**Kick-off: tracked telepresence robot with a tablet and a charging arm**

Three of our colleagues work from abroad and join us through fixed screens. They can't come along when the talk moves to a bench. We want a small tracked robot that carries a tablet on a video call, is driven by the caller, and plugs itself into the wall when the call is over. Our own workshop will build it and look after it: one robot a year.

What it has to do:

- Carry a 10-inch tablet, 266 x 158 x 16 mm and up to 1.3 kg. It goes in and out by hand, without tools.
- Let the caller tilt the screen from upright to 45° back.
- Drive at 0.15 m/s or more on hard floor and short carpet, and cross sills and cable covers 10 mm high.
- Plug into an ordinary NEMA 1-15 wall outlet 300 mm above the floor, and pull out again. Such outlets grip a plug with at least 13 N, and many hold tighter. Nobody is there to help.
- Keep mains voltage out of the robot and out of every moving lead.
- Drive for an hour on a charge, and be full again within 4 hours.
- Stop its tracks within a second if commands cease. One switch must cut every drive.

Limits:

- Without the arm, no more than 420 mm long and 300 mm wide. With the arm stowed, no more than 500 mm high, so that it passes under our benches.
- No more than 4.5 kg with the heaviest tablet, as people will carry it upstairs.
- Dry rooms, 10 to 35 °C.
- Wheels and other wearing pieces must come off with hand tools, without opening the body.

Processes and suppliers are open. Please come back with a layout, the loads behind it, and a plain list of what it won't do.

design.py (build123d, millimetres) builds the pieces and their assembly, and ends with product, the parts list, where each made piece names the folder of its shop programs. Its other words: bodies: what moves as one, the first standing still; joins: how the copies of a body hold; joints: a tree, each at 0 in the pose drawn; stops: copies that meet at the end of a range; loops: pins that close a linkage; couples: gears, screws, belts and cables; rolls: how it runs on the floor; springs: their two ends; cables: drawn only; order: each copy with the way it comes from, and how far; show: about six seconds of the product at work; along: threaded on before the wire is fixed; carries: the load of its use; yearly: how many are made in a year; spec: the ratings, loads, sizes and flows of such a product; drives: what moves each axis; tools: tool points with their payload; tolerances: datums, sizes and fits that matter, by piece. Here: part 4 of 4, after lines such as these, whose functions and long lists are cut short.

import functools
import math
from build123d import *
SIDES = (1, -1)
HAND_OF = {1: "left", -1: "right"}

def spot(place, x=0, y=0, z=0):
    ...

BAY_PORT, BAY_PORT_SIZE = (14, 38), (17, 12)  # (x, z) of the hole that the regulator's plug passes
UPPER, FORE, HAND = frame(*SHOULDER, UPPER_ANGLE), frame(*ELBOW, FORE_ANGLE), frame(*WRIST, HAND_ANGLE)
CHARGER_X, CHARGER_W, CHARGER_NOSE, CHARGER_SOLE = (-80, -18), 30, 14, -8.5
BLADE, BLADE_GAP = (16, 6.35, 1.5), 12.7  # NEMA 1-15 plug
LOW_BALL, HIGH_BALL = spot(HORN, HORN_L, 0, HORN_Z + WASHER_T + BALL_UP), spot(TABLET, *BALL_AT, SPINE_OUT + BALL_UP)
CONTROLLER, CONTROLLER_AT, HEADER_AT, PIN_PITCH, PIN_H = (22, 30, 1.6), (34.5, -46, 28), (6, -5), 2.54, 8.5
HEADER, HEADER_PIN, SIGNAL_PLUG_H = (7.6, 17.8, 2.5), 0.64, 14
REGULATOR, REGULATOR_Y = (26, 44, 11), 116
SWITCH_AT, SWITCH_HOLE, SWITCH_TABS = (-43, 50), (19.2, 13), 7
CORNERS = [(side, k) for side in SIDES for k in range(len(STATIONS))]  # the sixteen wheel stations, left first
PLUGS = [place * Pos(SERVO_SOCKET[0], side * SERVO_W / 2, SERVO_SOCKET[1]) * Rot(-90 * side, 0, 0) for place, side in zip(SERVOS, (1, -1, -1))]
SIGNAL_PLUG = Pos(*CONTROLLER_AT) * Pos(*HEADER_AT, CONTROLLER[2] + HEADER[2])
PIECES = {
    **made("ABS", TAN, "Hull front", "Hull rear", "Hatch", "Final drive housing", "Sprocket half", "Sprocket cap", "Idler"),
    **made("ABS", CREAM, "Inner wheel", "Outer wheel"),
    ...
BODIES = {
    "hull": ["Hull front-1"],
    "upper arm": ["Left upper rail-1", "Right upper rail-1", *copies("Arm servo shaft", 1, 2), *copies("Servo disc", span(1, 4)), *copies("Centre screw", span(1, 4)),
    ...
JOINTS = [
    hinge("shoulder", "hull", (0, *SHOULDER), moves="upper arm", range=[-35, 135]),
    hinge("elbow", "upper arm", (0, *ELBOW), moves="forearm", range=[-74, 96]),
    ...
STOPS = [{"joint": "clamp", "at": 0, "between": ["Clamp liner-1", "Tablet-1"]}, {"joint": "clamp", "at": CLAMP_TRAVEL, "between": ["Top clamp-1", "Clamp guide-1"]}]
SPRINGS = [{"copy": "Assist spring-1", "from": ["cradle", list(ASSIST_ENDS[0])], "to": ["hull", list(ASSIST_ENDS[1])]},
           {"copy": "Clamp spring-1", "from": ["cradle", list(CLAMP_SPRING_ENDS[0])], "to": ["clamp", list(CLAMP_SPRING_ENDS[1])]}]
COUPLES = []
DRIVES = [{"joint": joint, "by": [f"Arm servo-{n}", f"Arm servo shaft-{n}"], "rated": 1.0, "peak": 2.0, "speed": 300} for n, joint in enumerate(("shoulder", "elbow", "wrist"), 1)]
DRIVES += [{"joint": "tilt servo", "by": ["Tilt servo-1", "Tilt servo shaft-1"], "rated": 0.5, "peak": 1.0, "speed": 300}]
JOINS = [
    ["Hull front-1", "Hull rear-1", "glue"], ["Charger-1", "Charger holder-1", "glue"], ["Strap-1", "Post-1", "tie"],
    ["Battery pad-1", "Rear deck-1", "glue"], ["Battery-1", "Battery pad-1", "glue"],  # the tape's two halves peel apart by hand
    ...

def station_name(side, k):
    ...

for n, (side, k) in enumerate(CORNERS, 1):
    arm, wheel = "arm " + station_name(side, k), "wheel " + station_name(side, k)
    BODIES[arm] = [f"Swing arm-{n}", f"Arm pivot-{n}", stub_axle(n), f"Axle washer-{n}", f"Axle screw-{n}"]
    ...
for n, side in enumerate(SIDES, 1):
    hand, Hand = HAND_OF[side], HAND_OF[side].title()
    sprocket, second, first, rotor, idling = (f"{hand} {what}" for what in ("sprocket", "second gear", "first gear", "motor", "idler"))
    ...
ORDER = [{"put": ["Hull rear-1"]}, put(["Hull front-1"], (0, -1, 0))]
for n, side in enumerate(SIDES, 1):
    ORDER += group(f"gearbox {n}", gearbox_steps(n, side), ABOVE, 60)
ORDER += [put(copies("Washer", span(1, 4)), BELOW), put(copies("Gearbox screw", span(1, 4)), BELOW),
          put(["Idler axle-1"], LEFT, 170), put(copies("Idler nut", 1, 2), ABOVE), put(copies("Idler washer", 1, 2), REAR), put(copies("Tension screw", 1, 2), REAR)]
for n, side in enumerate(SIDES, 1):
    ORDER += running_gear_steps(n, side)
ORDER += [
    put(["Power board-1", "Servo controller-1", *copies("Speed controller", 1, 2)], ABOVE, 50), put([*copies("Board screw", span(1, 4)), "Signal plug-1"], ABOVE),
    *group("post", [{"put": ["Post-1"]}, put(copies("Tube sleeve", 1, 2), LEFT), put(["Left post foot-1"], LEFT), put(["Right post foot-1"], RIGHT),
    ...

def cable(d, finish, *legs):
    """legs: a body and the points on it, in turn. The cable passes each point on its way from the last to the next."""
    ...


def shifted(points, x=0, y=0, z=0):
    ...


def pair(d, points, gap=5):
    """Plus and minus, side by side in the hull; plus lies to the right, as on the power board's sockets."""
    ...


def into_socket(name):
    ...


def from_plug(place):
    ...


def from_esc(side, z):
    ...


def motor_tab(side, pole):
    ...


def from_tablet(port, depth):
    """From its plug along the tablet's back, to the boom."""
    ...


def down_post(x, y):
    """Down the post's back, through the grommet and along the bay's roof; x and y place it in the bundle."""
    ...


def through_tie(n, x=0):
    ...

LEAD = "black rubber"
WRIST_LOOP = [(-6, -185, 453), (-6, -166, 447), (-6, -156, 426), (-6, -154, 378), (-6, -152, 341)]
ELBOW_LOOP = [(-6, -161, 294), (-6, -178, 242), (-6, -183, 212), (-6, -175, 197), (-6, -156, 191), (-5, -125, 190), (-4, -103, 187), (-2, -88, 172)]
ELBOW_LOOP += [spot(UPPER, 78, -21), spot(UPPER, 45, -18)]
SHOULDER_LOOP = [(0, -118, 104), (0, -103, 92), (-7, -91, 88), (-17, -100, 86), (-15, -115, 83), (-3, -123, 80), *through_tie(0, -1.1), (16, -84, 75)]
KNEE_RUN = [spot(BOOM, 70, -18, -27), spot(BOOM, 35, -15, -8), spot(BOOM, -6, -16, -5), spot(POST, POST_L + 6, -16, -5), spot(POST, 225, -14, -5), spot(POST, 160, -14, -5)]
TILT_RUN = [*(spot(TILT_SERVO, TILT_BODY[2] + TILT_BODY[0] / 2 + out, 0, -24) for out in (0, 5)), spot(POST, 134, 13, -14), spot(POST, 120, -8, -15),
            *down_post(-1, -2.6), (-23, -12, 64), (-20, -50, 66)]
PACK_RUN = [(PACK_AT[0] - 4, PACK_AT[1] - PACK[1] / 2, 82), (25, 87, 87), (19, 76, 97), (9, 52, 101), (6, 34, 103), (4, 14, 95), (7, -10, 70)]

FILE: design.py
BAY_RUN = [(10, REGULATOR_Y - REGULATOR[1] / 2, 38), (10, 80, 38), (BAY_PORT[0], 24, BAY_PORT[1]), (BAY_PORT[0], 2, BAY_PORT[1])]
MOTOR_RUNS = {1: [(27, -12, 44), (14, -42, 58), (-8, -74, 58), (-16, -82, 50)], -1: [(-30, -12, 46), (-22, -42, 60), (6, -80, 67), (16, -100, 68)]}

# Rails
#   7.4 V  Li-ion pack, 15 A; its own board cuts it off when it is flat, shorted or hot. XT30 plug, 15 A blade fuse and the deck's rocker switch,
#          which is the stop: it cuts every drive. 13 A with all stalled
#   6 V    regulator in the bay, 8 A, fed from 7.4 V, on one four-pole plug of 9 A a pole: the power board's servo sockets. 7.8 A with all four stalled
#   5 V    the tablet's USB port, 0.1 A: the controller's logic. Without commands for 0.5 s it sets both tracks to neutral
#   12 V   sealed charger in the hand, 2.5 A: 1.3 A for the tablet's DC socket, and 1.2 A for the power board's charge controller, which gives
#          the pack 1.5 A up to 8.4 V and ends the charge. Docked, the robot takes 0.3 A of that, so a flat pack is full in about 3 h
# Loads, each behind a resettable fuse of its own on the power board, which a chafed lead trips; a lasting stall is sure to trip only a track's
#   track motors, 0.7 A running and 3 A stalled: 1.1 A fuses, 10 A speed controllers on channels 4 and 5, a pair of wires to each motor's tabs
#   shoulder, elbow, wrist (2.2 A stalled, 1.25 A fuses) and tilt servo (1.2 A stalled, 0.75 A fuse), with their drivers and potentiometers inside:
#          three-core leads, channels 0 to 3. The power board cuts one off after 3 s above three quarters of its stall current
#   one seven-core cable takes the six channels and ground from the controller to the power board
#   camera, microphone, speaker and radio are the tablet's; there are no brakes, encoders or fans
# Between plug and tie the arm's leads hang free and slide through the rails; their points only lie on the nearest link
CABLES = [
    *[cable(2.2, finish, ("hull", shifted(PACK_RUN, 2 * pole, z=1.5 * pole) + shifted(into_socket("battery"), -2.5 * pole))) for pole, finish in zip(SIDES, ("red rubber", "black rubber"))],
    *[cable(2.2, "red rubber", ("hull", [*shifted([(SWITCH_AT[0], SWITCH_AT[1] - 2.4, 51), (SWITCH_AT[0], 36, 52), (-40, 4, 58), (-24, -19, 62)], pole * SWITCH_TABS / 2),
                                         *shifted(into_socket("switch"), 0, pole * 2.85)])) for pole in SIDES],
    *[wire for row in SIDES for wire in pair(1.8, [*shifted(BAY_RUN, z=-1.4 * row), (2, -8, 54 - 2 * row), (-5, -32, 64 - 2 * row), *shifted(into_socket("regulator"), 0, 2.75 * row)], 4.2)],
    *[wire for s in SIDES for wire in pair(1.8, [*from_esc(s, 7), (s * 26, -8, 56), (s * 10 + 8, -20, 62), *into_socket(f"{HAND_OF[s]} track")], 4)],
    *[cable(1.5, LEAD, ("hull", [*from_esc(s, 0), (s * 33, -12, 50), (s * 20, -60, 62), *into_socket(f"{HAND_OF[s]} signal")])) for s in SIDES],
    cable(3, LEAD, ("hull", [spot(SIGNAL_PLUG, z=SIGNAL_PLUG_H), spot(SIGNAL_PLUG, z=SIGNAL_PLUG_H + 8), (30, -62, 64), (8, -70, 64), *into_socket("signals")])),
    *[cable(1.5, finish, ("hull", [*shifted(from_esc(s, -6) + MOTOR_RUNS[s], pole), motor_tab(s, pole) + Vector(-2 * s, 6, 2), motor_tab(s, pole)]))
      for s in SIDES for pole, finish in zip(SIDES, ("yellow rubber", "blue rubber"))],
    cable(2.2, LEAD, ("hull", [*from_plug(PLUGS[0]), (-6, -124, 88), (-5, -104, 80), (-6, -84, 75), (-7, -66, 66), *into_socket("shoulder")])),
    cable(2.6, LEAD, ("forearm", from_plug(PLUGS[1])),
          ("upper arm", [(0, -30, 252), (13, -14, 245), (22, -16, 230), (29, -53, 204), (30, -94, 182), (30, -128, 159)]),
          ("hull", [(31, -156, 137), (32, -165, 115), (33, -158, 95), (35, -142, 85), (40, -126, 81), *through_tie(1), (36, -76, 73), (20, -62, 66), *into_socket("elbow")])),
    cable(2.6, LEAD, ("hand", from_plug(PLUGS[2])), ("forearm", WRIST_LOOP), ("upper arm", ELBOW_LOOP), ("hull", [*SHOULDER_LOOP, (7, -65, 68), *into_socket("wrist")])),
    cable(1.6, "white rubber", ("hand", [spot(HAND, *at, -3.8) for at in ((CHARGER_X[1], -3), (-14, -9), (-9, -17))]), ("forearm", shifted(WRIST_LOOP, 2.2)),
          ("upper arm", shifted(ELBOW_LOOP, 2.2)), ("hull", [*shifted(SHOULDER_LOOP, 2.2), (-2, -76, 72), (-24, -70, 65), *into_socket("charger")])),
    *[cable(1, f"{colour} rubber", ("hull", shifted(TILT_RUN, x) + shifted(into_socket("tilt"), 2.5 * x))) for x, colour in ((-1, "red"), (0, "brown"), (1, "yellow"))],
    cable(3, LEAD, ("cradle", from_tablet("USB", 38)),
          ("hull", [*shifted(KNEE_RUN, -1.5), *down_post(-1.8, 1.2), (-6, 0, 58), (24, -4, 45), *(spot(Pos(*CONTROLLER_AT), 0, y, 3.6) for y in (26, 15.5))])),
    cable(2.4, LEAD, ("cradle", from_tablet("DC", 42)), ("hull", [*shifted(KNEE_RUN, 1.5), *down_post(2, 1), (-27, -20, 66), (-35, -52, 64), *into_socket("tablet")])),
]


def drive(degrees):
    return {"left sprocket": degrees, "right sprocket": degrees}


# The tracks push the plug in and draw it out. The arm is stretched for it, a strut from the shoulder's axis to an outlet 300 above the floor, whose slots
# bear the upright part of the thrust. At 25 N the elbow takes 0.15 N m, the wrist 0.9 and the shoulder none of it; the tracks slip at about 30 N in and
# 18 N out, and an outlet grips with 13 N or more. While the outlet carries the hand, the controller lets shoulder and wrist go limp.
DOCKED = {"shoulder": 94, "elbow": -70, "wrist": -57}
SHOW = [
    {"move": {**drive(420), "tilt servo": 34}, "seconds": 1.6},  # drives up, and turns the screen to face someone who sits
    {"move": {"tilt servo": -20}, "seconds": 0.8},  # looks up at someone who stands
    {"move": {**DOCKED, "tilt servo": 15}, "seconds": 1.4},  # holds the plug level before the outlet
    {"move": drive(500), "seconds": 0.6},  # plugs in
    {"move": drive(330), "seconds": 0.8},  # backs out
    {"move": {"shoulder": -8, "elbow": 88, "wrist": -130}, "seconds": 1.4},  # folds the arm out of the camera's view
    {"move": {**drive(0), "shoulder": 0, "elbow": 0, "wrist": 0, "tilt servo": 0}, "seconds": 1.4},
]

product = {
    "name": "Tracked telepresence robot with charging arm",
    "yearly": 1,
    "pieces": PIECES,
    "bodies": BODIES,
    "joins": JOINS,
    "joints": JOINTS,
    "stops": STOPS,
    "loops": [{"type": "ball", "between": ["pushrod", "cradle"], "at": list(HIGH_BALL), "axis": [1, 0, 0]}],
    "couples": COUPLES,
    "springs": SPRINGS,
    "drives": DRIVES,
    # The charger, all that the arm lifts, is part of the hand; the tracks give the plug its thrust
    "tools": [{"on": "Charger holder-1", "at": list(spot(HAND, CHARGER_X[0] - BLADE[0])), "payload_kg": 0}],
    "carries": [{"on": ["Tablet-1"], "newtons": 3}],  # what a tablet of 1.3 kg weighs more than this one
    "order": ORDER,
    "tolerances": {"together": [["Outer gear plate", f"{HAND_OF[side].title()} gear plate"] for side in SIDES]},
    "rolls": {"along": [0, -1, 0], "wheels": [["wheel " + station_name(*CORNERS[n - 1]), f"Tyre-{n}"] for n in (1, 9)], "driven_by": "wheel left 1"},
    "cables": CABLES,
    "show": SHOW,
    "spec": {"grams": 3570, "volts": 7.4},
}
